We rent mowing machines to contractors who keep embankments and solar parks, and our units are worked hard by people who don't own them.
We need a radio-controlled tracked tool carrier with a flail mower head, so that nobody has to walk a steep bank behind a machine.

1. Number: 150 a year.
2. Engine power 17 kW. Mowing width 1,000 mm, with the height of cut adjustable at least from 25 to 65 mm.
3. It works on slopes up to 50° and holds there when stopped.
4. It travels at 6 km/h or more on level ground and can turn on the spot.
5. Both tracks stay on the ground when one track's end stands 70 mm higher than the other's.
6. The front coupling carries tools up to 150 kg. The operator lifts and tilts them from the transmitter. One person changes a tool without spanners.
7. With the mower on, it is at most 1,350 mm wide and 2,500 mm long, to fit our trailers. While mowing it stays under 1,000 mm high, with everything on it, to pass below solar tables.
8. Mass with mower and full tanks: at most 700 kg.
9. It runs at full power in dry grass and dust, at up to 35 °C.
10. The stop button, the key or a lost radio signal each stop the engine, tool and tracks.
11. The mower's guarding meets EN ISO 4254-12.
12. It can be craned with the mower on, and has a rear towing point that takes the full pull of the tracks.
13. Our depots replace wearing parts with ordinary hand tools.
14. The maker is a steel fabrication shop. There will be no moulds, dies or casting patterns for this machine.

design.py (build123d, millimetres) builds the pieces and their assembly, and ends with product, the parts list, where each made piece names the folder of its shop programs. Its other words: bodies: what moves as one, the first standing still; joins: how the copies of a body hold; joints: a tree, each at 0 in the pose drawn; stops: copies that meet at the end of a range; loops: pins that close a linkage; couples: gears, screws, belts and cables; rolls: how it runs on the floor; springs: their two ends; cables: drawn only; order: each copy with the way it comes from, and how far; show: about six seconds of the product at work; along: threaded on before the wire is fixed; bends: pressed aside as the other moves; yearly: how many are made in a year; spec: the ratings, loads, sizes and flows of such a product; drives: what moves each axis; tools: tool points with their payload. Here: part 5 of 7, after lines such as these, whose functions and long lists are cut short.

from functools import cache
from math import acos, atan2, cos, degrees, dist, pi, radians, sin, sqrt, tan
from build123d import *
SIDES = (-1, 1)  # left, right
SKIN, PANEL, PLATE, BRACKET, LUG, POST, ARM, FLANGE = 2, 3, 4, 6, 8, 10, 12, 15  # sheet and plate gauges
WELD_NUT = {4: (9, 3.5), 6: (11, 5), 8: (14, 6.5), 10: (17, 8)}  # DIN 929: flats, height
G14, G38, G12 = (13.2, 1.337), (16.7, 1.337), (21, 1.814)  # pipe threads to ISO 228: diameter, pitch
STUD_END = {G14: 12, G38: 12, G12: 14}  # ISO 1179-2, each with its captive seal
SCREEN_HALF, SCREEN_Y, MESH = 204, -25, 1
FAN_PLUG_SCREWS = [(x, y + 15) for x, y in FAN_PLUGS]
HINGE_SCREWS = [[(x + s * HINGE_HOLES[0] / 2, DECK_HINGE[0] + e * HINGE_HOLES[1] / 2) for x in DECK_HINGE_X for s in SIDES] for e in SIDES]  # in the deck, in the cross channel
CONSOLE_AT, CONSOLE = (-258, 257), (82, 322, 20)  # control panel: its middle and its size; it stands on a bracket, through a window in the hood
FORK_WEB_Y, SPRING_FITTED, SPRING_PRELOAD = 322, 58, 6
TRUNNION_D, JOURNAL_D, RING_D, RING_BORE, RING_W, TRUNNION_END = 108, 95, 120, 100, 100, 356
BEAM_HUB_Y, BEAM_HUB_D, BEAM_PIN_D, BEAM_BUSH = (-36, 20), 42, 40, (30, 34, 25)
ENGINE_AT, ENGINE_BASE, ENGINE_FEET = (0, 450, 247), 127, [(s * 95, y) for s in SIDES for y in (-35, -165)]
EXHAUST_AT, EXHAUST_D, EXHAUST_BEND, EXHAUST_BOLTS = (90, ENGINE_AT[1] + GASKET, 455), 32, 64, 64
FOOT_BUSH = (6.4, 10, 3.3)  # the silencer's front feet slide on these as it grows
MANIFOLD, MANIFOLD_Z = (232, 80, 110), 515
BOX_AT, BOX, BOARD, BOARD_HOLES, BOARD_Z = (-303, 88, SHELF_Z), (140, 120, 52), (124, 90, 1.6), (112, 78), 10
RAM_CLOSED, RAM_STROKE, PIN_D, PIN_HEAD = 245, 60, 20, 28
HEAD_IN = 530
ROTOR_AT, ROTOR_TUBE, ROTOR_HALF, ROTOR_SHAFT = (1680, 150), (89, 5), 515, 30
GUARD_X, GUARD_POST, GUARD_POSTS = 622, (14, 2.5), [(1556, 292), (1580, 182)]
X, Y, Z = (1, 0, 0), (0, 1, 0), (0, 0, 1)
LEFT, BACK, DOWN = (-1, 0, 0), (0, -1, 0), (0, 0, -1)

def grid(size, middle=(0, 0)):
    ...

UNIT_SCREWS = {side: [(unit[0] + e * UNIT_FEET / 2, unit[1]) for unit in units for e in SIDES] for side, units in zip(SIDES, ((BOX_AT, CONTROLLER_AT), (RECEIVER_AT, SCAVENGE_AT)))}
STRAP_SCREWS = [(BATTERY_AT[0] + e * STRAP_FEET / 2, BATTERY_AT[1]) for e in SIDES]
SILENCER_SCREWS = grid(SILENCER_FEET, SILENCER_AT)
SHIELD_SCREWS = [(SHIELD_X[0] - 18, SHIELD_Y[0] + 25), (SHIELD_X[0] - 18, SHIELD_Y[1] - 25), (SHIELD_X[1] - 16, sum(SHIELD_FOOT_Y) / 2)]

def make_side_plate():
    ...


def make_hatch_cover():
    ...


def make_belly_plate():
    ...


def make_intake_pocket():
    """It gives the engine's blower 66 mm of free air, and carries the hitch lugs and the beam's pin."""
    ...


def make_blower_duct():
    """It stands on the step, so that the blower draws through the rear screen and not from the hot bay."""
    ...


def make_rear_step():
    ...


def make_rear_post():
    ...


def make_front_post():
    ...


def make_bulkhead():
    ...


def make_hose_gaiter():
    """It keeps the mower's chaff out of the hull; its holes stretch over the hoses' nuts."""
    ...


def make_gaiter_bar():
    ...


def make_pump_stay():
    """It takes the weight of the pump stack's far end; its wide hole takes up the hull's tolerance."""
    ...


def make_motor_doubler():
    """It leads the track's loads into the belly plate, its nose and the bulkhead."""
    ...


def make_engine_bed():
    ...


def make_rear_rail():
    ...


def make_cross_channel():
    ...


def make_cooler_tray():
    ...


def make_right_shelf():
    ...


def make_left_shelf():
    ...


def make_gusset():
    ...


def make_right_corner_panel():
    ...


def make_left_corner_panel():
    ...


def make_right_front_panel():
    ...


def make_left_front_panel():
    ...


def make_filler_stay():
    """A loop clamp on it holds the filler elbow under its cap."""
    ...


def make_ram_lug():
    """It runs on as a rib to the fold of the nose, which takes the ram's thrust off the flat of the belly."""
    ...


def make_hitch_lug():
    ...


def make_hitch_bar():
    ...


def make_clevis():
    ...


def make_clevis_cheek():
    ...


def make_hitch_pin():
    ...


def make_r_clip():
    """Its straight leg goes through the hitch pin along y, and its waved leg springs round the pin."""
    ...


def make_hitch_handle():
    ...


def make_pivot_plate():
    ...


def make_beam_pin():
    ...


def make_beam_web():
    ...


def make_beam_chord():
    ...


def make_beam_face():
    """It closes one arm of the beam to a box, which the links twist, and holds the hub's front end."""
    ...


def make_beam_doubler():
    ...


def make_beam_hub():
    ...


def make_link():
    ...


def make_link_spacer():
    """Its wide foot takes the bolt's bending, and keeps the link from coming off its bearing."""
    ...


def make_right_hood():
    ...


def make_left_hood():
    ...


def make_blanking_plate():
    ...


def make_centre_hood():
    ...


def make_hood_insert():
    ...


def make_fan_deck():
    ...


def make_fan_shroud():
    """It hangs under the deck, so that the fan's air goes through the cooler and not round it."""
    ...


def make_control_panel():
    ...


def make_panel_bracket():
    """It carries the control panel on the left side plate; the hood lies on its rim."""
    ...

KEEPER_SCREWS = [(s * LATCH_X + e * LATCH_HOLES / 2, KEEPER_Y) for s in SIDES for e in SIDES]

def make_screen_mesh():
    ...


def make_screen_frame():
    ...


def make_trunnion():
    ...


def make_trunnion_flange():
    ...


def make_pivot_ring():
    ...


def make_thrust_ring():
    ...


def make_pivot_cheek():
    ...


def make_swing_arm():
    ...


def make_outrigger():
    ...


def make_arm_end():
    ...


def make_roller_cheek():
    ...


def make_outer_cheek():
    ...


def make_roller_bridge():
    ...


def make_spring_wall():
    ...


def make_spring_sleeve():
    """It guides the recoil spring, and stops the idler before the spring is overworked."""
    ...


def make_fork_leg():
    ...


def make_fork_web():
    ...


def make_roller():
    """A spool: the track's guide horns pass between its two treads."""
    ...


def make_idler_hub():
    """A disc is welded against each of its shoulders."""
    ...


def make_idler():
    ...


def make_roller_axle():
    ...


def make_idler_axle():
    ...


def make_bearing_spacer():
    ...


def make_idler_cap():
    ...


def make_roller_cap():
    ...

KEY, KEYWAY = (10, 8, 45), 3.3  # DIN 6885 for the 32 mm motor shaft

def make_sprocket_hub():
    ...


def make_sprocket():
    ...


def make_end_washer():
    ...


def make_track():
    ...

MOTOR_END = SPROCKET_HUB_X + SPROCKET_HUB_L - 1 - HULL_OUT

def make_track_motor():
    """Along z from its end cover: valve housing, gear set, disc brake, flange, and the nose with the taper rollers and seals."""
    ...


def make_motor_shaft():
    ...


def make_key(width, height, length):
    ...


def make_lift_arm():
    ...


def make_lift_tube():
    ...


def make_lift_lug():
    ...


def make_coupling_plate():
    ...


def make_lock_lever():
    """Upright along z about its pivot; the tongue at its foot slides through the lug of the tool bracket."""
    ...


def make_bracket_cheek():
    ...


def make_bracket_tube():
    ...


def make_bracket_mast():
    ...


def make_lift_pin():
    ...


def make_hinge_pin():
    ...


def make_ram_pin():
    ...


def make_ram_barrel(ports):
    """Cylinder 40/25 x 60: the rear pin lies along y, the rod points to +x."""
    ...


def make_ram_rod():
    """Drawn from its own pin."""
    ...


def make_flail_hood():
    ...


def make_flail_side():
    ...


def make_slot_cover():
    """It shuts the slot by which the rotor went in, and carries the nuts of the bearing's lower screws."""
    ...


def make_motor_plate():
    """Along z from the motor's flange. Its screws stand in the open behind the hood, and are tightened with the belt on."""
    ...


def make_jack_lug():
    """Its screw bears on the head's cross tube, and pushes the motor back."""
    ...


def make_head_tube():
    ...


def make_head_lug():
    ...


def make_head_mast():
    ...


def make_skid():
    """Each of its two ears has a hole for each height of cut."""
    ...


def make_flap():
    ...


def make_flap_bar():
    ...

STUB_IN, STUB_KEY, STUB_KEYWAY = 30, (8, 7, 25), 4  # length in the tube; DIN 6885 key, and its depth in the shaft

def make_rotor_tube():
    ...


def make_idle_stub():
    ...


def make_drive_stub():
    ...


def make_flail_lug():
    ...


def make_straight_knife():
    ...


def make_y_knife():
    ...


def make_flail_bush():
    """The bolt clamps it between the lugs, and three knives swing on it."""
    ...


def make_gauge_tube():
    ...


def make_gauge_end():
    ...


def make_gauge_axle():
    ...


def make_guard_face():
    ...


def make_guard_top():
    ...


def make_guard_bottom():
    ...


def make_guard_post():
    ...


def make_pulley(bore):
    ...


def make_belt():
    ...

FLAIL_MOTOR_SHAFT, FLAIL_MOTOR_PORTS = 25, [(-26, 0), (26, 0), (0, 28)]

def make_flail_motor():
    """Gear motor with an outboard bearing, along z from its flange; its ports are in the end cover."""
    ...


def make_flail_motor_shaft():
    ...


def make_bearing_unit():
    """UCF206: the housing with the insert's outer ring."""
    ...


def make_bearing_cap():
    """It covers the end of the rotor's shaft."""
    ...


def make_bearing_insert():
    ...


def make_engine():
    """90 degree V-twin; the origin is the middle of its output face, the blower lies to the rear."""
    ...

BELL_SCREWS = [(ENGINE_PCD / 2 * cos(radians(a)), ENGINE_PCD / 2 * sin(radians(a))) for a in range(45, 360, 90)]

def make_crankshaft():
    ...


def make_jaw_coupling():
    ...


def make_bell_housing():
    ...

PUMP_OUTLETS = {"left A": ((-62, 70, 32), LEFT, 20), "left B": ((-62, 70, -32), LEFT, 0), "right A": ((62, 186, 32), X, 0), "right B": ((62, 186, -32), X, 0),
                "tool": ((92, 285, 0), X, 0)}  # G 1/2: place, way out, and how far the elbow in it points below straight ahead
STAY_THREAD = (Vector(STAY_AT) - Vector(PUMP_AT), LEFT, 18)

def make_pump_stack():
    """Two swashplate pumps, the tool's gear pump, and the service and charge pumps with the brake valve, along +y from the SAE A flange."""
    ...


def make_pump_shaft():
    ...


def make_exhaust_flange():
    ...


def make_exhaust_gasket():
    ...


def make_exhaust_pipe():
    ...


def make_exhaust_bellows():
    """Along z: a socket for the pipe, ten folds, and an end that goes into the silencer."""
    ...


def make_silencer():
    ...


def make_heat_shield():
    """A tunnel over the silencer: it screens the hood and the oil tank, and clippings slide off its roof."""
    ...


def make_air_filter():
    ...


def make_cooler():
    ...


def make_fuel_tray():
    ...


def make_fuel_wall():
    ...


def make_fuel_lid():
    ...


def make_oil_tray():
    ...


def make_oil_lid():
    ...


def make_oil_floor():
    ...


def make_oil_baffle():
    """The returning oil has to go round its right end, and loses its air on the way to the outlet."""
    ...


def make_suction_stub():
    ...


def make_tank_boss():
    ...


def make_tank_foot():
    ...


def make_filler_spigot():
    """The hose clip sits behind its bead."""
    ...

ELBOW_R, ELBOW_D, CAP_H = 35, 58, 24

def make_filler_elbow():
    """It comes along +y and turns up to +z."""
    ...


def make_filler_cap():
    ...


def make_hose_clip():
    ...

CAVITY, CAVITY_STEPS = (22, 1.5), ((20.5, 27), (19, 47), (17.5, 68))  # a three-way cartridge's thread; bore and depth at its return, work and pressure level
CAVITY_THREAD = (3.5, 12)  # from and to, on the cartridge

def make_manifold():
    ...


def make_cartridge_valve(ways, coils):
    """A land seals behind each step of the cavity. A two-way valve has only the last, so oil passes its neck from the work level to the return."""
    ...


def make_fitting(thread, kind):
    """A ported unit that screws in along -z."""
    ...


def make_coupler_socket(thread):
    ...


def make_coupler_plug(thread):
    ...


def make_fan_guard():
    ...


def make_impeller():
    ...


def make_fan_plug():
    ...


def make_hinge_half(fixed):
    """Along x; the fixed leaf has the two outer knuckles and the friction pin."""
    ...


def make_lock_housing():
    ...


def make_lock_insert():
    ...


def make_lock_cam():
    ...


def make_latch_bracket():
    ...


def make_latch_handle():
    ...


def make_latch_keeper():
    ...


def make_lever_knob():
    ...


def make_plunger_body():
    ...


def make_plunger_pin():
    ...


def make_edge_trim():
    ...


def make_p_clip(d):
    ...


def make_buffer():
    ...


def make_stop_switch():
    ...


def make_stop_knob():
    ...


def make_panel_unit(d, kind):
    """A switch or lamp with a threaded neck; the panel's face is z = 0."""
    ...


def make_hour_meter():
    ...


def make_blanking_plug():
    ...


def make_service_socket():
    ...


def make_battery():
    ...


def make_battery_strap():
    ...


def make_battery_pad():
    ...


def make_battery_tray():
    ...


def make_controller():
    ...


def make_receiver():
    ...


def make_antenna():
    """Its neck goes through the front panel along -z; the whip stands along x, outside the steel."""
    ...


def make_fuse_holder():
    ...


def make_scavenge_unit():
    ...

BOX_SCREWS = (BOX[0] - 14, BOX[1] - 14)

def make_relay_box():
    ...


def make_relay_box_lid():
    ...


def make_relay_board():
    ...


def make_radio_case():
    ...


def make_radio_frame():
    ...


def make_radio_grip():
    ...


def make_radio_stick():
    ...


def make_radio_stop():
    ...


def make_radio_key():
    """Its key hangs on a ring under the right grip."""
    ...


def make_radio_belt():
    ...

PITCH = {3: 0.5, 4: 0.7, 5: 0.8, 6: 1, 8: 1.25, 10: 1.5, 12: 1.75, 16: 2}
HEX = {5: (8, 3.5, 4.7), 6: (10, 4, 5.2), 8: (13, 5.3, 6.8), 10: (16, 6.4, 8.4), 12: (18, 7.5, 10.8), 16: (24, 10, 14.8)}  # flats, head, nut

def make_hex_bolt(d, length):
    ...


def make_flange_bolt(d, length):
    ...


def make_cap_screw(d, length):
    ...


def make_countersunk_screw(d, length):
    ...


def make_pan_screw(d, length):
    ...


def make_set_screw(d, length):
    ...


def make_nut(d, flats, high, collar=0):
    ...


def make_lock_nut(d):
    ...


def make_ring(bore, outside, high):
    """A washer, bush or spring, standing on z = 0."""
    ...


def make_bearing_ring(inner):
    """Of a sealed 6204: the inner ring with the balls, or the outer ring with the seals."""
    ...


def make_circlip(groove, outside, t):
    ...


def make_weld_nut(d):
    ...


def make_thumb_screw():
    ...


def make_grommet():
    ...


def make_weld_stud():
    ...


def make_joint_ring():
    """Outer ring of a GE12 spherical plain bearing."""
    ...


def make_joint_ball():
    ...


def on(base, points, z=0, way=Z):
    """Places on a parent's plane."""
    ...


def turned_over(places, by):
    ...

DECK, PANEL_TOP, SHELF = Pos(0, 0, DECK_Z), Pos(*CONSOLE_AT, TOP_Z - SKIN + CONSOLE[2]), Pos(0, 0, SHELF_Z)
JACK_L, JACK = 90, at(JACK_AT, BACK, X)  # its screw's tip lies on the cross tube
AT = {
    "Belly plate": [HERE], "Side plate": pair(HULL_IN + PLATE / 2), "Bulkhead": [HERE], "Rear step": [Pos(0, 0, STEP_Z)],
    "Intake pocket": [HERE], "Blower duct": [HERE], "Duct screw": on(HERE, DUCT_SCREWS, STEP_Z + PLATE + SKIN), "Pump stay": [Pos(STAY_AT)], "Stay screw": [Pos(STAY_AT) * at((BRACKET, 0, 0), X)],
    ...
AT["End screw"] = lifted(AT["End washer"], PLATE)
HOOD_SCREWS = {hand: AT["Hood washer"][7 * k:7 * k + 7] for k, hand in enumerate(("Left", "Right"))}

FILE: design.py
SCREWED = [
    *[(f"{hand} {sheet}-1", 8, screws[part], SKIN + PANEL) for hand, screws in HOOD_SCREWS.items() for sheet, part in (("corner panel", slice(0, 4, 2)), ("front panel", slice(1, 4, 2)), ("shelf", slice(4, 7)))],
    ("Left shelf-1", 6, on(SHELF, UNIT_SCREWS[-1] + STRAP_SCREWS), PANEL), ("Right shelf-1", 6, on(SHELF, UNIT_SCREWS[1] + SILENCER_SCREWS + SHIELD_SCREWS), PANEL),
    ("Bulkhead-1", 8, AT["Manifold screw"], MANIFOLD[1] + PLATE), ("Bulkhead-1", 6, AT["Centre screw"], SKIN + PLATE),
    ("Rear rail-1", 6, AT["Tray screw"][:2], 2 * PANEL), ("Rear rail-1", 4, AT["Latch screw"], 1.5 + PANEL),
    ("Cross channel-1", 6, AT["Tray screw"][2:], 2 * PANEL), ("Cross channel-1", 6, AT["Cross screw"] + AT["Filter screw"], 4 + PANEL), ("Cross channel-1", 4, on(DECK, HINGE_SCREWS[1]), PANEL),
    ("Cooler tray-1", 6, AT["Cooler screw"], 3 + PANEL), ("Blanking plate-1", 6, AT["Blanking screw"], SKIN + PANEL),
    ("Fan deck-1", 4, on(DECK, HINGE_SCREWS[0] + FAN_PLUG_SCREWS), SKIN), ("Screen frame-1", 4, on(DECK, KEEPER_SCREWS), MESH + SKIN),
    ("Flail hood-1", 6, AT["Flap screw"], PLATE + 2 * PANEL), ("Flail side-2", 8, AT["Guard screw"], GUARD_X - HEAD_IN),
    *[(f"Flail side-{k + 1}", 10, AT["Skid screw"][2 * k:2 * k + 2], POST + BRACKET) for k in (0, 1)], ("Flail side-2", 10, AT["Slide screw"], LUG + BRACKET),
    *[(f"{sheet}-{k + 1}", 10, sorted(AT["Bearing screw"][4 * k:4 * k + 4], key=lambda screw: screw.position.Z)[row], 14 + stack)
      for k in (0, 1) for sheet, row, stack in (("Slot cover", slice(0, 2), BRACKET + PANEL), ("Flail side", slice(2, 4), BRACKET))],
    *[(f"Side plate-{k + 1}", 6, AT["Hatch screw"][4 * k:4 * k + 4], SKIN + PLATE) for k in (0, 1)], ("Side plate-1", 6, AT["Bracket screw"], PANEL + PLATE),
    ("Bulkhead-1", 6, AT["Gaiter screw"], PANEL + 2 * PLATE), ("Rear step-1", 6, AT["Duct screw"], SKIN + PLATE),
]
NUT_SEATS = {d: [(sheet, place) for sheet, size, screws, stack in SCREWED if size == d for place in turned_over(screws, stack)] for d in WELD_NUT}
AT |= {f"Weld nut M{d}": [place for sheet, place in seats] for d, seats in NUT_SEATS.items()}

if __name__ == "__main__":
    assembly = Compound(children=[
        *[place * make_belly_plate() for place in AT["Belly plate"]],  # Belly plate
        *[place * make_side_plate() for place in AT["Side plate"]],  # Side plate
        *[place * make_bulkhead() for place in AT["Bulkhead"]],  # Bulkhead
        *[place * make_rear_step() for place in AT["Rear step"]],  # Rear step
        *[place * make_intake_pocket() for place in AT["Intake pocket"]],  # Intake pocket
        *[place * make_blower_duct() for place in AT["Blower duct"]],  # Blower duct
        *[place * make_flange_bolt(6, 12) for place in AT["Duct screw"]],  # Duct screw
        *[place * make_hatch_cover() for place in AT["Hatch cover"]],  # Hatch cover
        *[place * make_flange_bolt(6, 12) for place in AT["Hatch screw"]],  # Hatch screw
        *[place * make_hose_gaiter() for place in AT["Hose gaiter"]],  # Hose gaiter
        *[place * make_gaiter_bar() for place in AT["Gaiter bar"]],  # Gaiter bar
        *[place * make_flange_bolt(6, 16) for place in AT["Gaiter screw"]],  # Gaiter screw
        *[place * make_motor_doubler() for place in AT["Motor doubler"]],  # Motor doubler
        *[place * make_engine_bed() for place in AT["Engine bed"]],  # Engine bed
        *[place * make_pump_stay() for place in AT["Pump stay"]],  # Pump stay
        *[place * make_rear_post() for place in AT["Rear post"]],  # Rear post
        *[place * make_front_post() for place in AT["Front post"]],  # Front post
        *[place * make_rear_rail() for place in AT["Rear rail"]],  # Rear rail
        *[place * make_left_shelf() for place in AT["Left shelf"]],  # Left shelf
        *[place * make_right_shelf() for place in AT["Right shelf"]],  # Right shelf
        *[place * make_gusset() for place in AT["Gusset"]],  # Gusset
        *[place * make_left_front_panel() for place in AT["Left front panel"]],  # Left front panel
        *[place * make_right_front_panel() for place in AT["Right front panel"]],  # Right front panel
        *[place * make_ram_lug() for place in AT["Ram lug"]],  # Ram lug
        *[place * make_hitch_lug() for place in AT["Hitch lug"]],  # Hitch lug
        *[place * make_hitch_bar() for place in AT["Hitch bar"]],  # Hitch bar
        *[place * make_pivot_plate() for place in AT["Pivot plate"]],  # Pivot plate
        *[place * make_beam_pin() for place in AT["Beam pin"]],  # Beam pin
        *[place * make_clevis() for place in AT["Clevis"]],  # Clevis
        *[place * make_clevis_cheek() for place in AT["Clevis cheek"]],  # Clevis cheek
        *[place * make_cap_screw(10, 16) for place in AT["Clevis screw"]],  # Clevis screw
        *[place * make_hitch_pin() for place in AT["Hitch pin"]],  # Hitch pin
        *[place * make_hitch_handle() for place in AT["Hitch handle"]],  # Hitch handle
        *[place * make_r_clip() for place in AT["Hitch clip"]],  # Hitch clip
        *[place * make_buffer() for place in AT["Beam buffer"]],  # Beam buffer
        *[place * make_lock_nut(6) for place in AT["Buffer nut"]],  # Buffer nut
        *[place * make_beam_web() for place in AT["Beam web"]],  # Beam web
        *[place * make_beam_chord() for place in AT["Beam chord"]],  # Beam chord
        *[place * make_beam_face() for place in AT["Beam face"]],  # Beam face
        *[place * make_beam_doubler() for place in AT["Beam doubler"]],  # Beam doubler
        *[place * make_beam_hub() for place in AT["Beam hub"]],  # Beam hub
        *[place * make_ring(*BEAM_BUSH) for place in AT["Beam bush"]],  # Beam bush
        *[place * make_end_washer() for place in AT["End washer"]],  # End washer
        *[place * make_flange_bolt(10, 25) for place in AT["End screw"]],  # End screw
        *[place * make_link() for place in AT["Link"]],  # Link
        *[place * make_joint_ring() for place in AT["Link bearing"]],  # Link bearing
        *[place * make_joint_ball() for place in AT["Link ball"]],  # Link ball
        *[place * make_link_spacer() for place in AT["Link spacer"]],  # Link spacer
        *[place * make_hex_bolt(12, 50) for place in AT["Link bolt"]],  # Link bolt
        *[place * make_hex_bolt(12, 40) for place in AT["Link screw"]],  # Link screw
        *[place * make_lock_nut(12) for place in AT["Link nut"]],  # Link nut
        *[place * make_track_motor() for place in AT["Track motor"]],  # Track motor
        *[place * make_motor_shaft() for place in AT["Track motor shaft"]],  # Track motor shaft
        *[place * make_key(*KEY) for place in AT["Sprocket key"]],  # Sprocket key
        *[place * make_trunnion() for place in AT["Trunnion"]],  # Trunnion
        *[place * make_trunnion_flange() for place in AT["Trunnion flange"]],  # Trunnion flange
        *[place * make_cap_screw(12, 45) for place in AT["Motor bolt"]],  # Motor bolt
        *[place * make_thrust_ring() for place in AT["Thrust ring"]],  # Thrust ring
        *[place * make_circlip(91.5, 106, 3) for place in AT["Trunnion circlip"]],  # Trunnion circlip
        *[place * make_sprocket_hub() for place in AT["Sprocket hub"]],  # Sprocket hub
        *[place * make_sprocket() for place in AT["Sprocket"]],  # Sprocket
        *[place * make_flange_bolt(10, 30) for place in AT["Sprocket screw"]],  # Sprocket screw
        *[place * make_pivot_ring() for place in AT["Pivot ring"]],  # Pivot ring
        *[place * make_ring(JOURNAL_D, RING_BORE, RING_W) for place in AT["Pivot bush"]],  # Pivot bush
        *[place * make_pivot_cheek() for place in AT["Pivot cheek"]],  # Pivot cheek
        *[place * make_swing_arm() for place in AT["Swing arm"]],  # Swing arm
        *[place * make_arm_end() for place in AT["Arm end"]],  # Arm end
        *[place * make_outrigger() for place in AT["Outrigger"]],  # Outrigger
        *[place * make_roller_cheek() for place in AT["Roller cheek"]],  # Roller cheek
        *[place * make_outer_cheek() for place in AT["Outer cheek"]],  # Outer cheek
        *[place * make_roller_bridge() for place in AT["Roller bridge"]],  # Roller bridge
        *[place * make_spring_wall() for place in AT["Spring wall"]],  # Spring wall
        *[place * make_fork_leg() for place in AT["Fork leg"]],  # Fork leg
        *[place * make_fork_web() for place in AT["Fork web"]],  # Fork web
        *[place * make_hex_bolt(16, 180) for place in AT["Tension screw"]],  # Tension screw
        *[place * make_nut(16, 24, 8) for place in AT["Tension lock nut"]],  # Tension lock nut
        *[place * make_nut(16, 24, HEX[16][2]) for place in AT["Tension nut"]],  # Tension nut
        *[place * make_ring(17, 50, 3) for place in AT["Spring seat"]],  # Spring seat
        *[place * make_ring(25, 50, SPRING_FITTED) for place in AT["Recoil spring"]],  # Recoil spring
        *[place * make_spring_sleeve() for place in AT["Spring sleeve"]],  # Spring sleeve
        *[place * make_nut(16, 24, HEX[16][2]) for place in AT["Preload nut"]],  # Preload nut
        *[place * make_idler() for place in AT["Idler"]],  # Idler
        *[place * make_idler_hub() for place in AT["Idler hub"]],  # Idler hub
        *[place * make_roller() for place in AT["Roller"]],  # Roller
        *[place * make_idler_axle() for place in AT["Idler axle"]],  # Idler axle
        *[place * make_roller_axle() for place in AT["Roller axle"]],  # Roller axle
        *[place * make_bearing_ring(True) for place in AT["Bearing inner ring"]],  # Bearing inner ring
        *[place * make_bearing_ring(False) for place in AT["Bearing outer ring"]],  # Bearing outer ring
        *[place * make_bearing_spacer() for place in AT["Bearing spacer"]],  # Bearing spacer
        *[place * make_idler_cap() for place in AT["Idler cap"]],  # Idler cap
        *[place * make_roller_cap() for place in AT["Roller cap"]],  # Roller cap
        *[place * make_ring(10.5, 30, 2.5) for place in AT["Idler washer"]],  # Idler washer
        *[place * make_hex_bolt(10, 20) for place in AT["Idler screw"]],  # Idler screw
        *[place * make_flange_bolt(10, 25) for place in AT["Roller screw"]],  # Roller screw
        *[place * make_track() for place in AT["Track"]],  # Track
        *[place * make_engine() for place in AT["Engine"]],  # Engine
        *[place * make_crankshaft() for place in AT["Crankshaft"]],  # Crankshaft
        *[place * make_jaw_coupling() for place in AT["Jaw coupling"]],  # Jaw coupling
        *[place * make_bell_housing() for place in AT["Bell housing"]],  # Bell housing
        *[place * make_pump_stack() for place in AT["Pump stack"]],  # Pump stack
        *[place * make_pump_shaft() for place in AT["Pump shaft"]],  # Pump shaft
        *[place * make_flange_bolt(10, 25) for place in AT["Engine screw"]],  # Engine screw
        *[place * make_cap_screw(10, 30) for place in AT["Bell screw"]],  # Bell screw
        *[place * make_cap_screw(10, 30) for place in AT["Pump screw"]],  # Pump screw
        *[place * make_flange_bolt(10, 20) for place in AT["Stay screw"]],  # Stay screw
        *[place * make_fitting(G12, "elbow") for place in AT["Pump elbow"]],  # Pump elbow
        *[place * make_exhaust_gasket() for place in AT["Exhaust gasket"]],  # Exhaust gasket
        *[place * make_exhaust_flange() for place in AT["Exhaust flange"]],  # Exhaust flange
        *[place * make_exhaust_pipe() for place in AT["Exhaust pipe"]],  # Exhaust pipe
        *[place * make_exhaust_bellows() for place in AT["Exhaust bellows"]],  # Exhaust bellows
        *[place * make_silencer() for place in AT["Silencer"]],  # Silencer
        *[place * make_ring(*FOOT_BUSH) for place in AT["Foot bush"]],  # Foot bush
        *[place * make_flange_bolt(8, 20) for place in AT["Exhaust screw"]],  # Exhaust screw
        *[place * make_flange_bolt(6, 12) for place in AT["Silencer screw"]],  # Silencer screw
        *[place * make_heat_shield() for place in AT["Heat shield"]],  # Heat shield
        *[place * make_flange_bolt(6, 12) for place in AT["Shield screw"]],  # Shield screw
        *[place * make_cross_channel() for place in AT["Cross channel"]],  # Cross channel
        *[place * make_flange_bolt(6, 12) for place in AT["Cross screw"]],  # Cross screw
        *[place * make_air_filter() for place in AT["Air filter"]],  # Air filter
        *[place * make_flange_bolt(6, 12) for place in AT["Filter screw"]],  # Filter screw
        *[place * make_cooler_tray() for place in AT["Cooler tray"]],  # Cooler tray
        *[place * make_flange_bolt(6, 12) for place in AT["Tray screw"]],  # Tray screw
        *[place * make_cooler() for place in AT["Oil cooler"]],  # Oil cooler
        *[place * make_flange_bolt(6, 12) for place in AT["Cooler screw"]],  # Cooler screw
        *[place * make_scavenge_unit() for place in AT["Scavenge unit"]],  # Scavenge unit
        *[place * make_fuel_tray() for place in AT["Fuel tank tray"]],  # Fuel tank tray
        *[place * make_fuel_lid() for place in AT["Fuel tank lid"]],  # Fuel tank lid
        *[place * make_fuel_wall() for place in AT["Fuel tank wall"]],  # Fuel tank wall
        *[place * make_oil_tray() for place in AT["Oil tank tray"]],  # Oil tank tray
        *[place * make_oil_lid() for place in AT["Oil tank lid"]],  # Oil tank lid
        *[place * make_oil_floor() for place in AT["Oil tank floor"]],  # Oil tank floor
        *[place * make_oil_baffle() for place in AT["Oil tank baffle"]],  # Oil tank baffle
        *[place * make_suction_stub() for place in AT["Suction stub"]],  # Suction stub
        *[place * make_tank_boss() for place in AT["Tank boss"]],  # Tank boss
        *[place * make_tank_foot() for place in AT["Tank foot"]],  # Tank foot
        *[place * make_flange_bolt(8, 16) for place in AT["Tank screw"]],  # Tank screw
        *[place * make_fitting(G12, "nipple") for place in AT["Hose nipple"]],  # Hose nipple
        *[place * make_fitting(G12, "plug") for place in AT["Drain plug"]],  # Drain plug
        *[place * make_fitting(G12, "cock") for place in AT["Fuel pick-up"]],  # Fuel pick-up
        *[place * make_fitting(G12, "cap") for place in AT["Fuel gauge"]],  # Fuel gauge
        *[place * make_fitting(G12, "filter") for place in AT["Return filter"]],  # Return filter
        *[place * make_fitting(G12, "cap") for place in AT["Oil breather"]],  # Oil breather
        *[place * make_filler_spigot() for place in AT["Filler spigot"]],  # Filler spigot
        *[place * make_filler_elbow() for place in AT["Filler elbow"]],  # Filler elbow
        *[place * make_filler_cap() for place in AT["Filler cap"]],  # Filler cap
        *[place * make_hose_clip() for place in AT["Hose clip"]],  # Hose clip
        *[place * make_filler_stay() for place in AT["Filler stay"]],  # Filler stay
        *[place * make_p_clip(ELBOW_D) for place in AT["Filler clamp"]],  # Filler clamp
        *[place * make_hex_bolt(5, 12) for place in AT["Clamp screw"]],  # Clamp screw
        *[place * make_lock_nut(5) for place in AT["Clamp nut"]],  # Clamp nut
        *[place * make_manifold() for place in AT["Manifold"]],  # Manifold
        *[place * make_cap_screw(8, 90) for place in AT["Manifold screw"]],  # Manifold screw
        *[place * make_cartridge_valve(3, 2) for place in AT["Cylinder valve"]],  # Cylinder valve
        *[place * make_cartridge_valve(2, 1) for place in AT["Unloading valve"]],  # Unloading valve
        *[place * make_cartridge_valve(3, 1) for place in AT["Tool valve"]],  # Tool valve
        *[place * make_cartridge_valve(2, 1) for place in AT["Relief valve"]],  # Relief valve
        *[place * make_fitting(G12, "elbow") for place in AT["Hose elbow"]],  # Hose elbow
        *[place * make_fitting(G14, "regulator") for place in AT["Lowering valve"]],  # Lowering valve
        *[place * make_fitting(G14, "nipple") for place in AT["Service nipple"]],  # Service nipple
        *[place * make_fitting(G14, "plug") for place in AT["Gallery plug"]],  # Gallery plug
        *[place * make_coupler_socket(G14) for place in AT["Small coupler"]],  # Small coupler
        *[place * make_coupler_socket(G38) for place in AT["Drain coupler"]],  # Drain coupler
        *[place * make_coupler_socket(G12) for place in AT["Large coupler"]],  # Large coupler
        *[place * make_coupler_plug(G14) for place in AT["Small hose end"]],  # Small hose end
        *[place * make_coupler_plug(G38) for place in AT["Drain hose end"]],  # Drain hose end
        *[place * make_coupler_plug(G12) for place in AT["Large hose end"]],  # Large hose end
        *[place * make_battery() for place in AT["Battery"]],  # Battery
        *[place * make_battery_tray() for place in AT["Battery tray"]],  # Battery tray
        *[place * make_battery_pad() for place in AT["Battery pad"]],  # Battery pad
        *[place * make_battery_strap() for place in AT["Battery strap"]],  # Battery strap
        *[place * make_flange_bolt(6, 12) for place in AT["Strap screw"]],  # Strap screw
        *[place * make_controller() for place in AT["Valve controller"]],  # Valve controller
        *[place * make_receiver() for place in AT["Radio receiver"]],  # Radio receiver
        *[place * make_flange_bolt(6, 12) for place in AT["Unit screw"]],  # Unit screw
        *[place * make_antenna() for place in AT["Antenna"]],  # Antenna
        *[place * make_nut(12, 15, 4) for place in AT["Antenna nut"]],  # Antenna nut
        *[place * make_fuse_holder() for place in AT["Fuse holder"]],  # Fuse holder
        *[place * make_weld_stud() for place in AT["Wall stud"]],  # Wall stud
        *[place * make_lock_nut(5) for place in AT["Stud nut"]],  # Stud nut
        *[place * make_p_clip(12) for place in AT["Loom clip"]],  # Loom clip
        *[place * make_p_clip(20) for place in AT["Hose P-clip"]],  # Hose P-clip
        *[place * make_p_clip(5) for place in AT["Lead clip"]],  # Lead clip
        *[place * make_p_clip(14) for place in AT["Fuel clip"]],  # Fuel clip
        *[place * make_edge_trim() for place in AT["Edge trim"]],  # Edge trim
        *[place * make_relay_box() for place in AT["Relay box"]],  # Relay box
        *[place * make_relay_box_lid() for place in AT["Relay box lid"]],  # Relay box lid
        *[place * make_relay_board() for place in AT["Relay board"]],  # Relay board
        *[place * make_pan_screw(3, 8) for place in AT["Board screw"]],  # Board screw
        *[place * make_pan_screw(4, 12) for place in AT["Lid screw"]],  # Lid screw
        *[place * make_left_corner_panel() for place in AT["Left corner panel"]],  # Left corner panel
        *[place * make_right_corner_panel() for place in AT["Right corner panel"]],  # Right corner panel
        *[place * make_left_hood() for place in AT["Left hood"]],  # Left hood
        *[place * make_right_hood() for place in AT["Right hood"]],  # Right hood
        *[place * make_ring(8.4, 24, 2) for place in AT["Hood washer"]],  # Hood washer
        *[place * make_hex_bolt(8, 16) for place in AT["Hood screw"]],  # Hood screw
        *[place * make_weld_nut(4) for place in AT["Weld nut M4"]],  # Weld nut M4
        *[place * make_weld_nut(6) for place in AT["Weld nut M6"]],  # Weld nut M6
        *[place * make_weld_nut(8) for place in AT["Weld nut M8"]],  # Weld nut M8
        *[place * make_weld_nut(10) for place in AT["Weld nut M10"]],  # Weld nut M10
        *[place * make_ring(8.4, 24, 2) for place in AT["Post washer"]],  # Post washer
        *[place * make_hex_bolt(8, 16) for place in AT["Post screw"]],  # Post screw
        *[place * make_blanking_plate() for place in AT["Blanking plate"]],  # Blanking plate
        *[place * make_flange_bolt(6, 12) for place in AT["Blanking screw"]],  # Blanking screw
        *[place * make_centre_hood() for place in AT["Centre hood"]],  # Centre hood
        *[place * make_hood_insert() for place in AT["Hood insert"]],  # Hood insert
        *[place * make_thumb_screw() for place in AT["Centre screw"]],  # Centre screw
        *[place * make_control_panel() for place in AT["Control panel"]],  # Control panel
        *[place * make_ring(6, 12, CONSOLE[2] - SKIN) for place in AT["Panel bush"]],  # Panel bush
        *[place * make_flange_bolt(6, 12) for place in AT["Panel screw"]],  # Panel screw
        *[place * make_panel_bracket() for place in AT["Panel bracket"]],  # Panel bracket
        *[place * make_flange_bolt(6, 12) for place in AT["Bracket screw"]],  # Bracket screw
        *[place * make_stop_switch() for place in AT["Emergency stop switch"]],  # Emergency stop switch
        *[place * make_stop_knob() for place in AT["Emergency stop knob"]],  # Emergency stop knob
        *[place * make_pan_screw(5, 12) for place in AT["Stop screw"]],  # Stop screw
        *[place * make_panel_unit(19, "key") for place in AT["Key switch"]],  # Key switch
        *[place * make_nut(19, 23, 4) for place in AT["Key switch nut"]],  # Key switch nut
        *[place * make_panel_unit(16, "button") for place in AT["Push button"]],  # Push button
        *[place * make_nut(16, 19, 4) for place in AT["Push button nut"]],  # Push button nut
        *[place * make_panel_unit(8, "lamp") for place in AT["Pilot lamp"]],  # Pilot lamp
        *[place * make_nut(8, 10, 3) for place in AT["Pilot lamp nut"]],  # Pilot lamp nut
        *[place * make_hour_meter() for place in AT["Hour meter"]],  # Hour meter
        *[place * make_blanking_plug() for place in AT["Blanking plug"]],  # Blanking plug
        *[place * make_service_socket() for place in AT["Service socket"]],  # Service socket
        *[place * make_pan_screw(4, 10) for place in AT["Socket screw"]],  # Socket screw
        *[place * make_fan_deck() for place in AT["Fan deck"]],  # Fan deck
        *[place * make_fan_shroud() for place in AT["Fan shroud"]],  # Fan shroud
        *[place * make_fan_guard() for place in AT["Fan"]],  # Fan
        *[place * make_impeller() for place in AT["Fan impeller"]],  # Fan impeller
        *[place * make_flange_bolt(6, 16) for place in AT["Fan screw"]],  # Fan screw
        *[place * make_lock_nut(6) for place in AT["Fan nut"]],  # Fan nut
        *[place * make_grommet() for place in AT["Grommet"]],  # Grommet
        *[place * make_fan_plug() for place in AT["Fan plug"]],  # Fan plug
        *[place * make_pan_screw(4, 8) for place in AT["Plug screw"]],  # Plug screw
        *[place * make_hinge_half(True) for place in AT["Fixed hinge leaf"]],  # Fixed hinge leaf
        *[place * make_hinge_half(False) for place in AT["Moving hinge leaf"]],  # Moving hinge leaf
        *[place * make_pan_screw(4, 10) for place in AT["Hinge screw"]],  # Hinge screw
        *[place * make_lock_housing() for place in AT["Lock housing"]],  # Lock housing
        *[place * make_lock_insert() for place in AT["Lock insert"]],  # Lock insert
        *[place * make_lock_cam() for place in AT["Lock cam"]],  # Lock cam
        *[place * make_nut(20, 25, 5) for place in AT["Lock nut"]],  # Lock nut
        *[place * make_flange_bolt(6, 10) for place in AT["Cam screw"]],  # Cam screw
        *[place * make_screen_mesh() for place in AT["Screen mesh"]],  # Screen mesh
        *[place * make_screen_frame() for place in AT["Screen frame"]],  # Screen frame
        *[place * make_latch_keeper() for place in AT["Latch keeper"]],  # Latch keeper
        *[place * make_pan_screw(4, 8) for place in AT["Keeper screw"]],  # Keeper screw
        *[place * make_latch_bracket() for place in AT["Latch bracket"]],  # Latch bracket
        *[place * make_latch_handle() for place in AT["Latch handle"]],  # Latch handle
        *[place * make_pan_screw(4, 8) for place in AT["Latch screw"]],  # Latch screw
        *[place * make_lift_arm() for place in AT["Lift arm"]],  # Lift arm
        *[place * make_lift_tube() for place in AT["Lift tube"]],  # Lift tube
        *[place * make_lift_lug() for place in AT["Lift lug"]],  # Lift lug
        *[place * make_coupling_plate() for place in AT["Coupling plate"]],  # Coupling plate
        *[place * make_ring(PIN_D, 23, 10) for place in AT["Hinge bush"]],  # Hinge bush
        *[place * make_lift_pin() for place in AT["Lift pin"]],  # Lift pin
        *[place * make_hinge_pin() for place in AT["Hinge pin"]],  # Hinge pin
        *[place * make_ram_pin() for place in AT["Ram pin"]],  # Ram pin
        *[place * make_circlip(19, 24.2, 1.2) for place in AT["Pin circlip"]],  # Pin circlip
        *[place * make_ram_barrel(Z) for place in AT["Lift cylinder"]],  # Lift cylinder
        *[place * make_ram_rod() for place in AT["Lift cylinder rod"]],  # Lift cylinder rod
        *[place * make_ram_barrel(Y) for place in AT["Tilt cylinder"]],  # Tilt cylinder
        *[place * make_ram_rod() for place in AT["Tilt cylinder rod"]],  # Tilt cylinder rod
        *[place * make_lock_lever() for place in AT["Lock lever"]],  # Lock lever
        *[place * make_lever_knob() for place in AT["Lever knob"]],  # Lever knob
        *[place * make_hex_bolt(10, 35) for place in AT["Lever bolt"]],  # Lever bolt
        *[place * make_ring(10.5, 20, 2) for place in AT["Lever washer"]],  # Lever washer
        *[place * make_ring(10.5, 20, 0.5) for place in AT["Lever spring washer"]],  # Lever spring washer
        *[place * make_lock_nut(10) for place in AT["Lever nut"]],  # Lever nut
        *[place * make_plunger_body() for place in AT["Index plunger"]],  # Index plunger
        *[place * make_plunger_pin() for place in AT["Index pin"]],  # Index pin
        *[place * make_nut(10, 16, 5) for place in AT["Plunger nut"]],  # Plunger nut
        *[place * make_bracket_cheek() for place in AT["Bracket cheek"]],  # Bracket cheek
        *[place * make_bracket_tube() for place in AT["Bracket tube"]],  # Bracket tube
        *[place * make_bracket_mast() for place in AT["Bracket mast"]],  # Bracket mast
        *[place * make_flail_hood() for place in AT["Flail hood"]],  # Flail hood
        *[place * make_flail_side() for place in AT["Flail side"]],  # Flail side
        *[place * make_slot_cover() for place in AT["Slot cover"]],  # Slot cover
        *[place * make_head_tube() for place in AT["Head tube"]],  # Head tube
        *[place * make_head_lug() for place in AT["Head lug"]],  # Head lug
        *[place * make_head_mast() for place in AT["Head mast"]],  # Head mast
        *[place * make_skid() for place in AT["Skid"]],  # Skid
        *[place * make_flange_bolt(10, 25) for place in AT["Skid screw"]],  # Skid screw
        *[place * make_flap() for place in AT["Flap"]],  # Flap
        *[place * make_flap_bar() for place in AT["Flap bar"]],  # Flap bar
        *[place * make_flange_bolt(6, 16) for place in AT["Flap screw"]],  # Flap screw
        *[place * make_rotor_tube() for place in AT["Rotor tube"]],  # Rotor tube
        *[place * make_idle_stub() for place in AT["Idle stub"]],  # Idle stub
        *[place * make_drive_stub() for place in AT["Drive stub"]],  # Drive stub
        *[place * make_flail_lug() for place in AT["Flail lug"]],  # Flail lug
        *[place * make_straight_knife() for place in AT["Straight knife"]],  # Straight knife
        *[place * make_y_knife() for place in AT["Y knife"]],  # Y knife
        *[place * make_flail_bush() for place in AT["Flail bush"]],  # Flail bush
        *[place * make_hex_bolt(10, 35) for place in AT["Flail bolt"]],  # Flail bolt
        *[place * make_lock_nut(10) for place in AT["Flail nut"]],  # Flail nut
        *[place * make_bearing_unit() for place in AT["Rotor bearing"]],  # Rotor bearing
        *[place * make_bearing_insert() for place in AT["Rotor bearing insert"]],  # Rotor bearing insert
        *[place * make_bearing_cap() for place in AT["Bearing cap"]],  # Bearing cap
        *[place * make_set_screw(6, 6) for place in AT["Grub screw"]],  # Grub screw
        *[place * make_flange_bolt(10, 35) for place in AT["Bearing screw"]],  # Bearing screw
        *[place * make_flail_motor() for place in AT["Flail motor"]],  # Flail motor
        *[place * make_flail_motor_shaft() for place in AT["Flail motor shaft"]],  # Flail motor shaft
        *[place * make_countersunk_screw(8, 20) for place in AT["Flail motor screw"]],  # Flail motor screw
        *[place * make_motor_plate() for place in AT["Motor plate"]],  # Motor plate
        *[place * make_flange_bolt(10, 25) for place in AT["Slide screw"]],  # Slide screw
        *[place * make_jack_lug() for place in AT["Jack lug"]],  # Jack lug
        *[place * make_hex_bolt(10, JACK_L) for place in AT["Jack screw"]],  # Jack screw
        *[place * make_nut(10, 16, 5) for place in AT["Jack nut"]],  # Jack nut
        *[place * make_pulley(ROTOR_SHAFT) for place in AT["Rotor pulley"]],  # Rotor pulley
        *[place * make_pulley(FLAIL_MOTOR_SHAFT) for place in AT["Motor pulley"]],  # Motor pulley
        *[place * make_set_screw(6, 12) for place in AT["Pulley screw"]],  # Pulley screw
        *[place * make_key(*STUB_KEY) for place in AT["Pulley key"]],  # Pulley key
        *[place * make_belt() for place in AT["Drive belt"]],  # Drive belt
        *[place * make_gauge_tube() for place in AT["Gauge roller tube"]],  # Gauge roller tube
        *[place * make_gauge_end() for place in AT["Gauge roller end"]],  # Gauge roller end
        *[place * make_gauge_axle() for place in AT["Gauge roller axle"]],  # Gauge roller axle
        *[place * make_guard_face() for place in AT["Guard face"]],  # Guard face
        *[place * make_guard_top() for place in AT["Guard top"]],  # Guard top
        *[place * make_guard_bottom() for place in AT["Guard bottom"]],  # Guard bottom
        *[place * make_guard_post() for place in AT["Guard post"]],  # Guard post
        *[place * make_hex_bolt(8, 100) for place in AT["Guard screw"]],  # Guard screw
        *[place * make_radio_case() for place in AT["Transmitter case"]],  # Transmitter case
        *[place * make_radio_frame() for place in AT["Transmitter frame"]],  # Transmitter frame
        *[place * make_radio_grip() for place in AT["Transmitter grip"]],  # Transmitter grip
        *[place * make_radio_stick() for place in AT["Transmitter stick"]],  # Transmitter stick
        *[place * make_radio_stop() for place in AT["Transmitter stop"]],  # Transmitter stop
        *[place * make_radio_key() for place in AT["Transmitter key"]],  # Transmitter key
        *[place * make_radio_belt() for place in AT["Transmitter belt"]],  # Transmitter belt
    ])

# ---- The product ----
S235, S355, DC01, STAINLESS, ALUMINIUM, FREE_CUTTING = "mild steel S235", "structural steel S355", "steel DC01", "stainless steel 304", "aluminium 6061-T6", "free-cutting steel 11SMnPb30"
GREY, DARK, RED, TOOL_RED, BLACK = "#454a51 paint", "#26282a paint", "#ee2e18 paint", "#c42a34 paint", "black paint"
ZINC, STEEL, PLASTIC, RUBBER, LOCKED = "zinc steel", "bright steel", "black plastic", "black rubber", ", thread lock"
ENGINE = "V-twin petrol engine: injected four-stroke motor 627 cc, 17 kW at 3600 rpm, 45 N m, with speed sensor, 12 V starter and 50 A alternator"
PUMPS = "hydraulic pump stack, SAE A: 2 swashplate pumps 10 cm3, each with two 12 V proportional coils and 140 bar relief valves, gear pumps 12 and 0.5 cm3, charge pump with 12 V brake release valve"
TRACK_MOTOR = "hydraulic orbital wheel motor 200 cm3, 400 N m, with spring-applied disc brake 450 N m"
FLAIL_MOTOR = "hydraulic gear motor 14 cm3, 38 N m at 180 bar, with outboard bearing and anti-cavitation valve"
RAM = "hydraulic cylinder 40/25 x 60, eye ends for 20 mm pins, 180 bar"
TILT_RAM_UNIT = "hydraulic cylinder 40/25 x 60, side ports with 0.8 mm orifices, eye ends for 20 mm pins, 180 bar"
FAN, UCF, GE12 = "axial fan 225 mm with sealed motor 12 V 85 W and guard", "four-bolt flange ball bearing UCF206, greased and sealed", "spherical plain bearing GE12 E"
STOP, LOCK_UNIT = "emergency stop battery disconnect switch, 12 V 125 A, latching", "quarter-turn lock, triangular insert"
TORQUE_HINGE, BALL_BEARING = "torque hinge 48 x 50, 5 N m", "ball bearing 6204-2RS, 20 x 47 x 14, sealed"
TRANSMITTER, RELAY_BOX = "radio transmitter 2.4 GHz with stop button and waist belt", "enclosure 140 x 120 x 55, IP65, with brass inserts"
PLUNGER = "index plunger M10x1, pin 5, travel 5, no rest position"


def thread(male, d, start, way, length, pitch=None):
    return {"male": male, "d": d, "pitch": pitch or PITCH[d], "from": list(start), "to": list(Vector(start) + Vector(way) * length)}


def made(material, finish):
    return {"material": material, "finish": finish}


def standard(name):
    return {"bought": name}


def bought(name, material, finish, grams, *threads):
    return {"bought": name, "material": material, "finish": finish, "grams": grams, **({"threads": list(threads)} if threads else {})}


def flange_bolt(d, length, lock=LOCKED):
    grams = round(make_flange_bolt(d, length).volume * 0.0075)
    return bought(f"hex flange bolt M{d} x {length}, class 8.8, zinc plated, DIN 6921{lock}", "steel, class 8.8", ZINC, grams, thread(True, d, (0, 0, 0), DOWN, length))


def bush(size, grams):
    """Drawn at its size in an H7 seat; it is wrapped larger, and closes as it is pressed in."""
    return bought(f"wrapped composite bush {size}", "mild steel strip with sintered bronze and PTFE lining", "tin-plated steel", grams)


def fitting(name, port, grams, finish=ZINC):
    return bought(name, "steel", finish, grams, thread(True, port[0], (0, 0, 0), DOWN, STUD_END[port], port[1]))


def valve(name, grams):
    return bought(f"{name}, cartridge M22 x 1.5", "steel", BLACK, grams, thread(True, CAVITY[0], (0, 0, -CAVITY_THREAD[0]), DOWN, CAVITY_THREAD[1] - CAVITY_THREAD[0], CAVITY[1]))


def weld_nut(d, grams):
    return bought(f"hexagon weld nut M{d}, DIN 929", S235, STEEL, grams, thread(False, d, (0, 0, -0.8), Z, WELD_NUT[d][1] + 0.8))


def p_clip(d, grams):
    return bought(f"cushioned loop clamp for {d} mm, long tab, M5", "mild steel", ZINC, grams)


def panel_unit(name, d, finish, grams):
    return bought(name, "PA6", finish, grams, thread(True, d, (0, 0, 0), DOWN, 28, 1))


def panel_nut(d, high, pitch=1):
    return bought(f"panel nut M{d} x {pitch}", "steel", ZINC, round(d * d * high / 200), thread(False, d, (0, 0, 0), Z, high, pitch))


TWO_WAY_NUT = bought("two-way lock nut M16, all metal", "steel, class 8", ZINC, 36, thread(False, 16, (0, 0, 0), Z, HEX[16][2]))

ENGINE_THREADS = ([thread(False, 10, (u, v, -ENGINE_BASE), Z, 26) for u, v in ENGINE_FEET] + [thread(False, 10, (u, 0, v), BACK, 24) for u, v in BELL_SCREWS]
                  + [thread(False, 8, (EXHAUST_AT[0], 0, EXHAUST_AT[2] - ENGINE_AT[2] + s * EXHAUST_BOLTS / 2), BACK, 14) for s in SIDES])
PUMP_THREADS = [thread(False, G12[0], place, -Vector(way), STUD_END[G12] + 3, G12[1]) for place, way, _ in PUMP_OUTLETS.values()] + [thread(False, 10, *STAY_THREAD)]
BOX_THREADS = [thread(False, d, (u, v, z), DOWN, 4 * d - 5) for places, d, z in ((BOARD_HOLES, 3, BOARD_Z), (BOX_SCREWS, 4, BOX[2])) for u, v in grid(places)]
PIECES = {
    "Belly plate": made(S235, GREY),
    "Side plate": made(S355, GREY),
    "Bulkhead": made(S235, GREY),
    "Rear step": made(S235, GREY),
    "Intake pocket": made(S235, GREY),
    "Blower duct": made("galvanised steel DX51D", ZINC),
    "Duct screw": flange_bolt(6, 12),
    "Hatch cover": made(DC01, GREY),
    "Hatch screw": flange_bolt(6, 12),
    "Hose gaiter": made("rubber NBR", RUBBER),
    "Gaiter bar": made(S235, ZINC),
    "Gaiter screw": flange_bolt(6, 16),
    "Motor doubler": made(S355, GREY),
    "Engine bed": made(S235, GREY),
    "Pump stay": made(S235, GREY),
    "Rear post": made(S355, GREY),
    "Front post": made(S355, GREY),
    "Rear rail": made(S235, GREY),
    "Left shelf": made(S235, GREY),
    "Right shelf": made(S235, GREY),
    "Gusset": made(S235, GREY),
    "Left front panel": made(S235, GREY),
    "Right front panel": made(S235, GREY),
    "Ram lug": made(S355, GREY),
    "Hitch lug": made(S355, GREY),
    "Hitch bar": made(S355, GREY),
    "Pivot plate": made(S355, GREY),
    "Beam pin": made(S355, GREY),
    "Clevis": made(S235, GREY),
    "Clevis cheek": made(S235, GREY),
    "Clevis screw": standard("ISO4762 M10x16 thread lock"),
    "Hitch pin": made("steel C45", ZINC),
    "Hitch handle": made(S235, ZINC),
    "Hitch clip": {**bought("R-clip (spring cotter) 4 x 60, for pins of 16 to 20", "spring steel", ZINC, 13), "flexible": True},
    "Beam buffer": bought("rubber buffer 25 x 15, M6 stud", "rubber NR", RUBBER, 22, thread(True, 6, (0, 0, 0), Z, 14)),
    "Buffer nut": standard("ISO7040 M6"),
    "Beam web": made(S235, GREY),
    "Beam chord": made(S355, GREY),
    "Beam face": made(S235, GREY),
    "Beam doubler": made(S235, GREY),
    "Beam hub": made(S355, GREY),
    "Beam bush": bush("30 x 34 x 25", 38),
    "End washer": made(S235, ZINC),
    "End screw": flange_bolt(10, 25),
    "Link": made(S355, ZINC),
    "Link bearing": bought(GE12, "bearing steel 100Cr6", STEEL, 9),
    "Link ball": bought(GE12, "bearing steel 100Cr6", "chrome", 8),
    "Link spacer": made("alloy steel 42CrMo4", ZINC),
    "Link bolt": standard("ISO4017 M12x50"),
    "Link screw": standard("ISO4017 M12x40 thread lock"),
    "Link nut": standard("ISO7040 M12"),
    "Track motor": bought(TRACK_MOTOR, "cast iron", BLACK, 14500),
    "Track motor shaft": bought(TRACK_MOTOR, "alloy steel 42CrMo4", STEEL, 1300, thread(False, 10, (0, 0, MOTOR_END), DOWN, 26)),
    "Sprocket key": bought("parallel key DIN6885 A 10 x 8 x 45", "steel C45", STEEL, 27),
    "Trunnion": made(S355, GREY),
    "Trunnion flange": made(S355, GREY),
    "Motor bolt": standard("ISO4762 M12x45 thread lock"),
    "Thrust ring": made("phosphor bronze", "bronze"),
    "Trunnion circlip": bought("shaft circlip DIN 471 95 x 3", "spring steel", "blackened steel", 49),
    "Sprocket hub": made("steel C45", GREY),
    "Sprocket": made("wear steel 450 HB", GREY),
    "Sprocket screw": flange_bolt(10, 30),
    "Pivot ring": made(S355, GREY),
    "Pivot bush": bush("95 x 100 x 100", 580),
    "Pivot cheek": made(S355, GREY),
    "Swing arm": made(S355, GREY),
    "Arm end": made(S355, GREY),
    "Outrigger": made(S355, GREY),
    "Roller cheek": made(S355, GREY),
    "Outer cheek": made(S355, GREY),
    "Roller bridge": made(S235, GREY),
    "Spring wall": made(S355, GREY),
    "Fork leg": made(S355, GREY),
    "Fork web": made(S355, GREY),
    "Tension screw": standard("ISO4017 M16x180"),
    "Tension lock nut": standard("ISO4035 M16 thread lock"),
    "Tension nut": TWO_WAY_NUT,
    "Spring seat": bought("large washer ISO7093 M16, 50 x 3", "mild steel", ZINC, 41),
    "Recoil spring": bought("die spring ISO 10243 50 x 25, free length 64, 709 N/mm", "spring steel", "yellow paint", 420),
    "Spring sleeve": made(S355, ZINC),
    "Preload nut": TWO_WAY_NUT,
    "Idler": made(S355, GREY),
    "Idler hub": made(S355, GREY),
    "Roller": made("steel C45", GREY),
    "Idler axle": made("steel C45", ZINC),
    "Roller axle": made("steel C45", ZINC),
    "Bearing inner ring": bought(BALL_BEARING, "bearing steel 100Cr6", STEEL, 50),
    "Bearing outer ring": bought(BALL_BEARING, "bearing steel 100Cr6", STEEL, 56),
    "Bearing spacer": made(FREE_CUTTING, ZINC),
    "Idler cap": made(FREE_CUTTING, ZINC),
    "Roller cap": made(FREE_CUTTING, ZINC),
    "Idler washer": bought("large washer ISO7093 M10, 30 x 2.5", "mild steel", ZINC, 12),
    "Idler screw": standard("ISO4017 M10x20 thread lock"),
    "Roller screw": flange_bolt(10, 25),
    "Track": bought("endless rubber track 150 x 72 x 34, steel cords and cores, deep lugs", "rubber NR", RUBBER, 24000),
    "Engine": bought(ENGINE, "aluminium", "#55585c paint", 34350, *ENGINE_THREADS),
    "Crankshaft": bought(ENGINE, "ductile iron", STEEL, 650),
    "Jaw coupling": bought("flexible jaw coupling size 28, 90 long, bores 25.4 and 19 keyed, 160 N m", "steel", STEEL, 1800),
    "Bell housing": made(ALUMINIUM, "aluminium"),
    "Pump stack": bought(PUMPS, "cast iron", BLACK, 20500, *PUMP_THREADS),
    "Pump shaft": bought(PUMPS, "alloy steel 42CrMo4", STEEL, 250),
    "Engine screw": flange_bolt(10, 25),
    "Bell screw": standard("ISO4762 M10x30 thread lock"),
    "Pump screw": standard("ISO4762 M10x30 thread lock"),
    "Stay screw": flange_bolt(10, 20),
    "Pump elbow": fitting("banjo hose elbow G 1/2", G12, 140),
    "Exhaust gasket": bought("exhaust flange gasket 32, graphite on a steel core", "steel", "grey", 12),
    "Exhaust flange": made(STAINLESS, "stainless steel"),
    "Exhaust pipe": made(STAINLESS, "stainless steel"),
    "Exhaust bellows": bought("exhaust bellows 32 x 80 with weld ends", STAINLESS, "stainless steel", 190),
    "Silencer": bought("silencer 120 x 340 for a V-twin", STAINLESS, "stainless steel", 3800),
    "Foot bush": bought("spacer bush 6.4 x 10 x 3.3", STAINLESS, "stainless steel", 1.2),
    "Exhaust screw": flange_bolt(8, 20, ", serrated"),
    "Silencer screw": flange_bolt(6, 12, ", serrated"),
    "Heat shield": made("galvanised steel DX51D", ZINC),
    "Shield screw": flange_bolt(6, 12),
    "Cross channel": made(S235, GREY),
    "Cross screw": flange_bolt(6, 12),
    "Air filter": bought("upright cyclone air filter, 5 inch, cover on hand catches", "PP", PLASTIC, 1400),
    "Filter screw": flange_bolt(6, 12),
    "Cooler tray": made(S235, GREY),
    "Tray screw": flange_bolt(6, 12),
    "Oil cooler": bought("oil cooler core 200 x 220 x 42 with cold-start bypass, G 1/2", "aluminium", BLACK, 2300),
    "Cooler screw": flange_bolt(6, 12),
    "Scavenge unit": bought("engine oil recovery unit: catch tank and scavenge pump 12 V 4 A", "aluminium", "aluminium", 2200),
    "Fuel tank tray": made(DC01, BLACK),
    "Fuel tank lid": made(DC01, BLACK),
    "Fuel tank wall": made(DC01, BLACK),
    "Oil tank tray": made(S235, BLACK),
    "Oil tank lid": made(S235, BLACK),
    "Oil tank floor": made(S235, BLACK),
    "Oil tank baffle": made(DC01, STEEL),
    "Suction stub": made(S235, BLACK),
    "Tank boss": made(S235, BLACK),
    "Tank foot": made(S235, BLACK),
    "Tank screw": flange_bolt(8, 16),
    "Hose nipple": fitting("hose nipple G 1/2", G12, 70),
    "Drain plug": fitting("screw plug G 1/2 with captive seal", G12, 65),
    "Fuel pick-up": fitting("fuel pick-up G 1/2 with shut-off cock, a limp hose and weighted strainer", G12, 160),
    "Fuel gauge": fitting("fuel level gauge with reserve switch, G 1/2", G12, 110, PLASTIC),
    "Return filter": fitting("in-line return filter 10 micron, G 1/2", G12, 650, "aluminium"),
    "Oil breather": fitting("filler cap with dipstick and 0.35 bar breather valve, G 1/2", G12, 60, PLASTIC),
    "Filler spigot": made(S235, BLACK),
    "Filler elbow": bought("fuel filler hose elbow, 50 bore, 90 degrees", "rubber NBR", RUBBER, 160),
    "Filler cap": bought("filler neck for 50 mm hose, with vented cap and roll-over valve", "aluminium", "aluminium", 120),
    "Hose clip": bought("worm drive hose clip 50 to 70", STAINLESS, "stainless steel", 28),
    "Filler stay": made(S235, GREY),
    "Filler clamp": p_clip(ELBOW_D, 32),
    "Clamp screw": standard("ISO4017 M5x12"),
    "Clamp nut": standard("ISO7040 M5"),
    "Manifold": made(ALUMINIUM, "aluminium"),
    "Manifold screw": standard("ISO4762 M8x90 thread lock"),
    "Cylinder valve": valve("3/3 solenoid poppet valve, load-holding centre, 250 bar, two coils 12 V 1.2 A", 620),
    "Unloading valve": valve("solenoid relief valve 180 bar, open when off, coil 12 V 1.2 A", 400),
    "Tool valve": valve("3/2 solenoid spool valve, 45 L/min, 250 bar, coil 12 V 1.2 A", 400),
    "Relief valve": valve("solenoid relief valve 180 bar, 60 L/min, open when off, coil 12 V 0.8 A", 400),
    "Hose elbow": fitting("banjo hose elbow G 1/2", G12, 140),
    "Lowering valve": fitting("in-line flow regulator G 1/4, pressure-compensated, 1.6 L/min, free the other way", G14, 130),
    "Service nipple": fitting("hose nipple G 1/4", G14, 35),
    "Gallery plug": fitting("screw plug G 1/4 with captive seal, 400 bar", G14, 28),
    "Small coupler": fitting("quick coupler socket ISO 7241-A, G 1/4", G14, 110),
    "Drain coupler": fitting("quick coupler socket ISO 7241-A, G 3/8", G38, 170),
    "Large coupler": fitting("quick coupler socket ISO 7241-A, G 1/2", G12, 250),
    "Small hose end": bought("quick coupler plug 1/4, crimped on its hose", "steel", ZINC, 70),
    "Drain hose end": bought("quick coupler plug 3/8, crimped on its hose", "steel", ZINC, 120),
    "Large hose end": bought("quick coupler plug 1/2, crimped on its hose", "steel", ZINC, 190),
    "Battery": bought("AGM starter battery 12 V 30 Ah", "PP", PLASTIC, 9500),
    "Battery tray": made(DC01, ZINC),
    "Battery pad": made("rubber EPDM", RUBBER),
    "Battery strap": made(S235, ZINC),
    "Strap screw": flange_bolt(6, 12),
    "Valve controller": bought("sealed valve controller 12 V, CAN, with built-in tilt sensor, 16 current-regulated outputs of 2 A", "aluminium", "aluminium", 600),
    "Radio receiver": bought("radio receiver 2.4 GHz, 12 V, CAN, with safety relays and a feedback input", "PA6", "yellow plastic", 450),
    "Unit screw": flange_bolt(6, 12, ", nylon patch"),
    "Antenna": bought("outside whip antenna 2.4 GHz, angled, on a panel connector M12 x 1", "TPU", PLASTIC, 40, thread(True, 12, (0, 0, 0), DOWN, 10, 1)),
    "Antenna nut": panel_nut(12, 4),
    "Fuse holder": bought("covered two-way MIDI fuse holder with fuses 40 A and 60 A", "PA6", PLASTIC, 140),
    "Wall stud": bought("weld stud M5 x 12, ISO 13918 PT", S235, STEEL, 2, thread(True, 5, (0, 0, 1), Z, 11)),
    "Stud nut": standard("ISO7040 M5"),
    "Loom clip": p_clip(12, 9),
    "Hose P-clip": p_clip(20, 13),
    "Lead clip": p_clip(5, 6),
    "Fuel clip": p_clip(14, 10),
    "Edge trim": bought("clip-on edge trim for 4 mm plate, with a steel core, 140 long", "PVC", PLASTIC, 14),
    "Relay box": bought(RELAY_BOX, "PC", "grey plastic", 170, *BOX_THREADS),
    "Relay box lid": bought("lid for the enclosure 140 x 120, with gasket, vent and eight cable glands", "PC", "grey plastic", 90),
    "Relay board": made("FR4", "green"),
    "Board screw": standard("ISO7045 M3x8"),
    "Lid screw": standard("ISO7045 M4x12"),
    "Left corner panel": made(S235, GREY),
    "Right corner panel": made(S235, GREY),
    "Left hood": made(DC01, RED),
    "Right hood": made(DC01, RED),
    "Hood washer": bought("large washer ISO7093 M8, 24 x 2", "mild steel", ZINC, 6),
    "Hood screw": standard("ISO4017 M8x16 thread lock"),
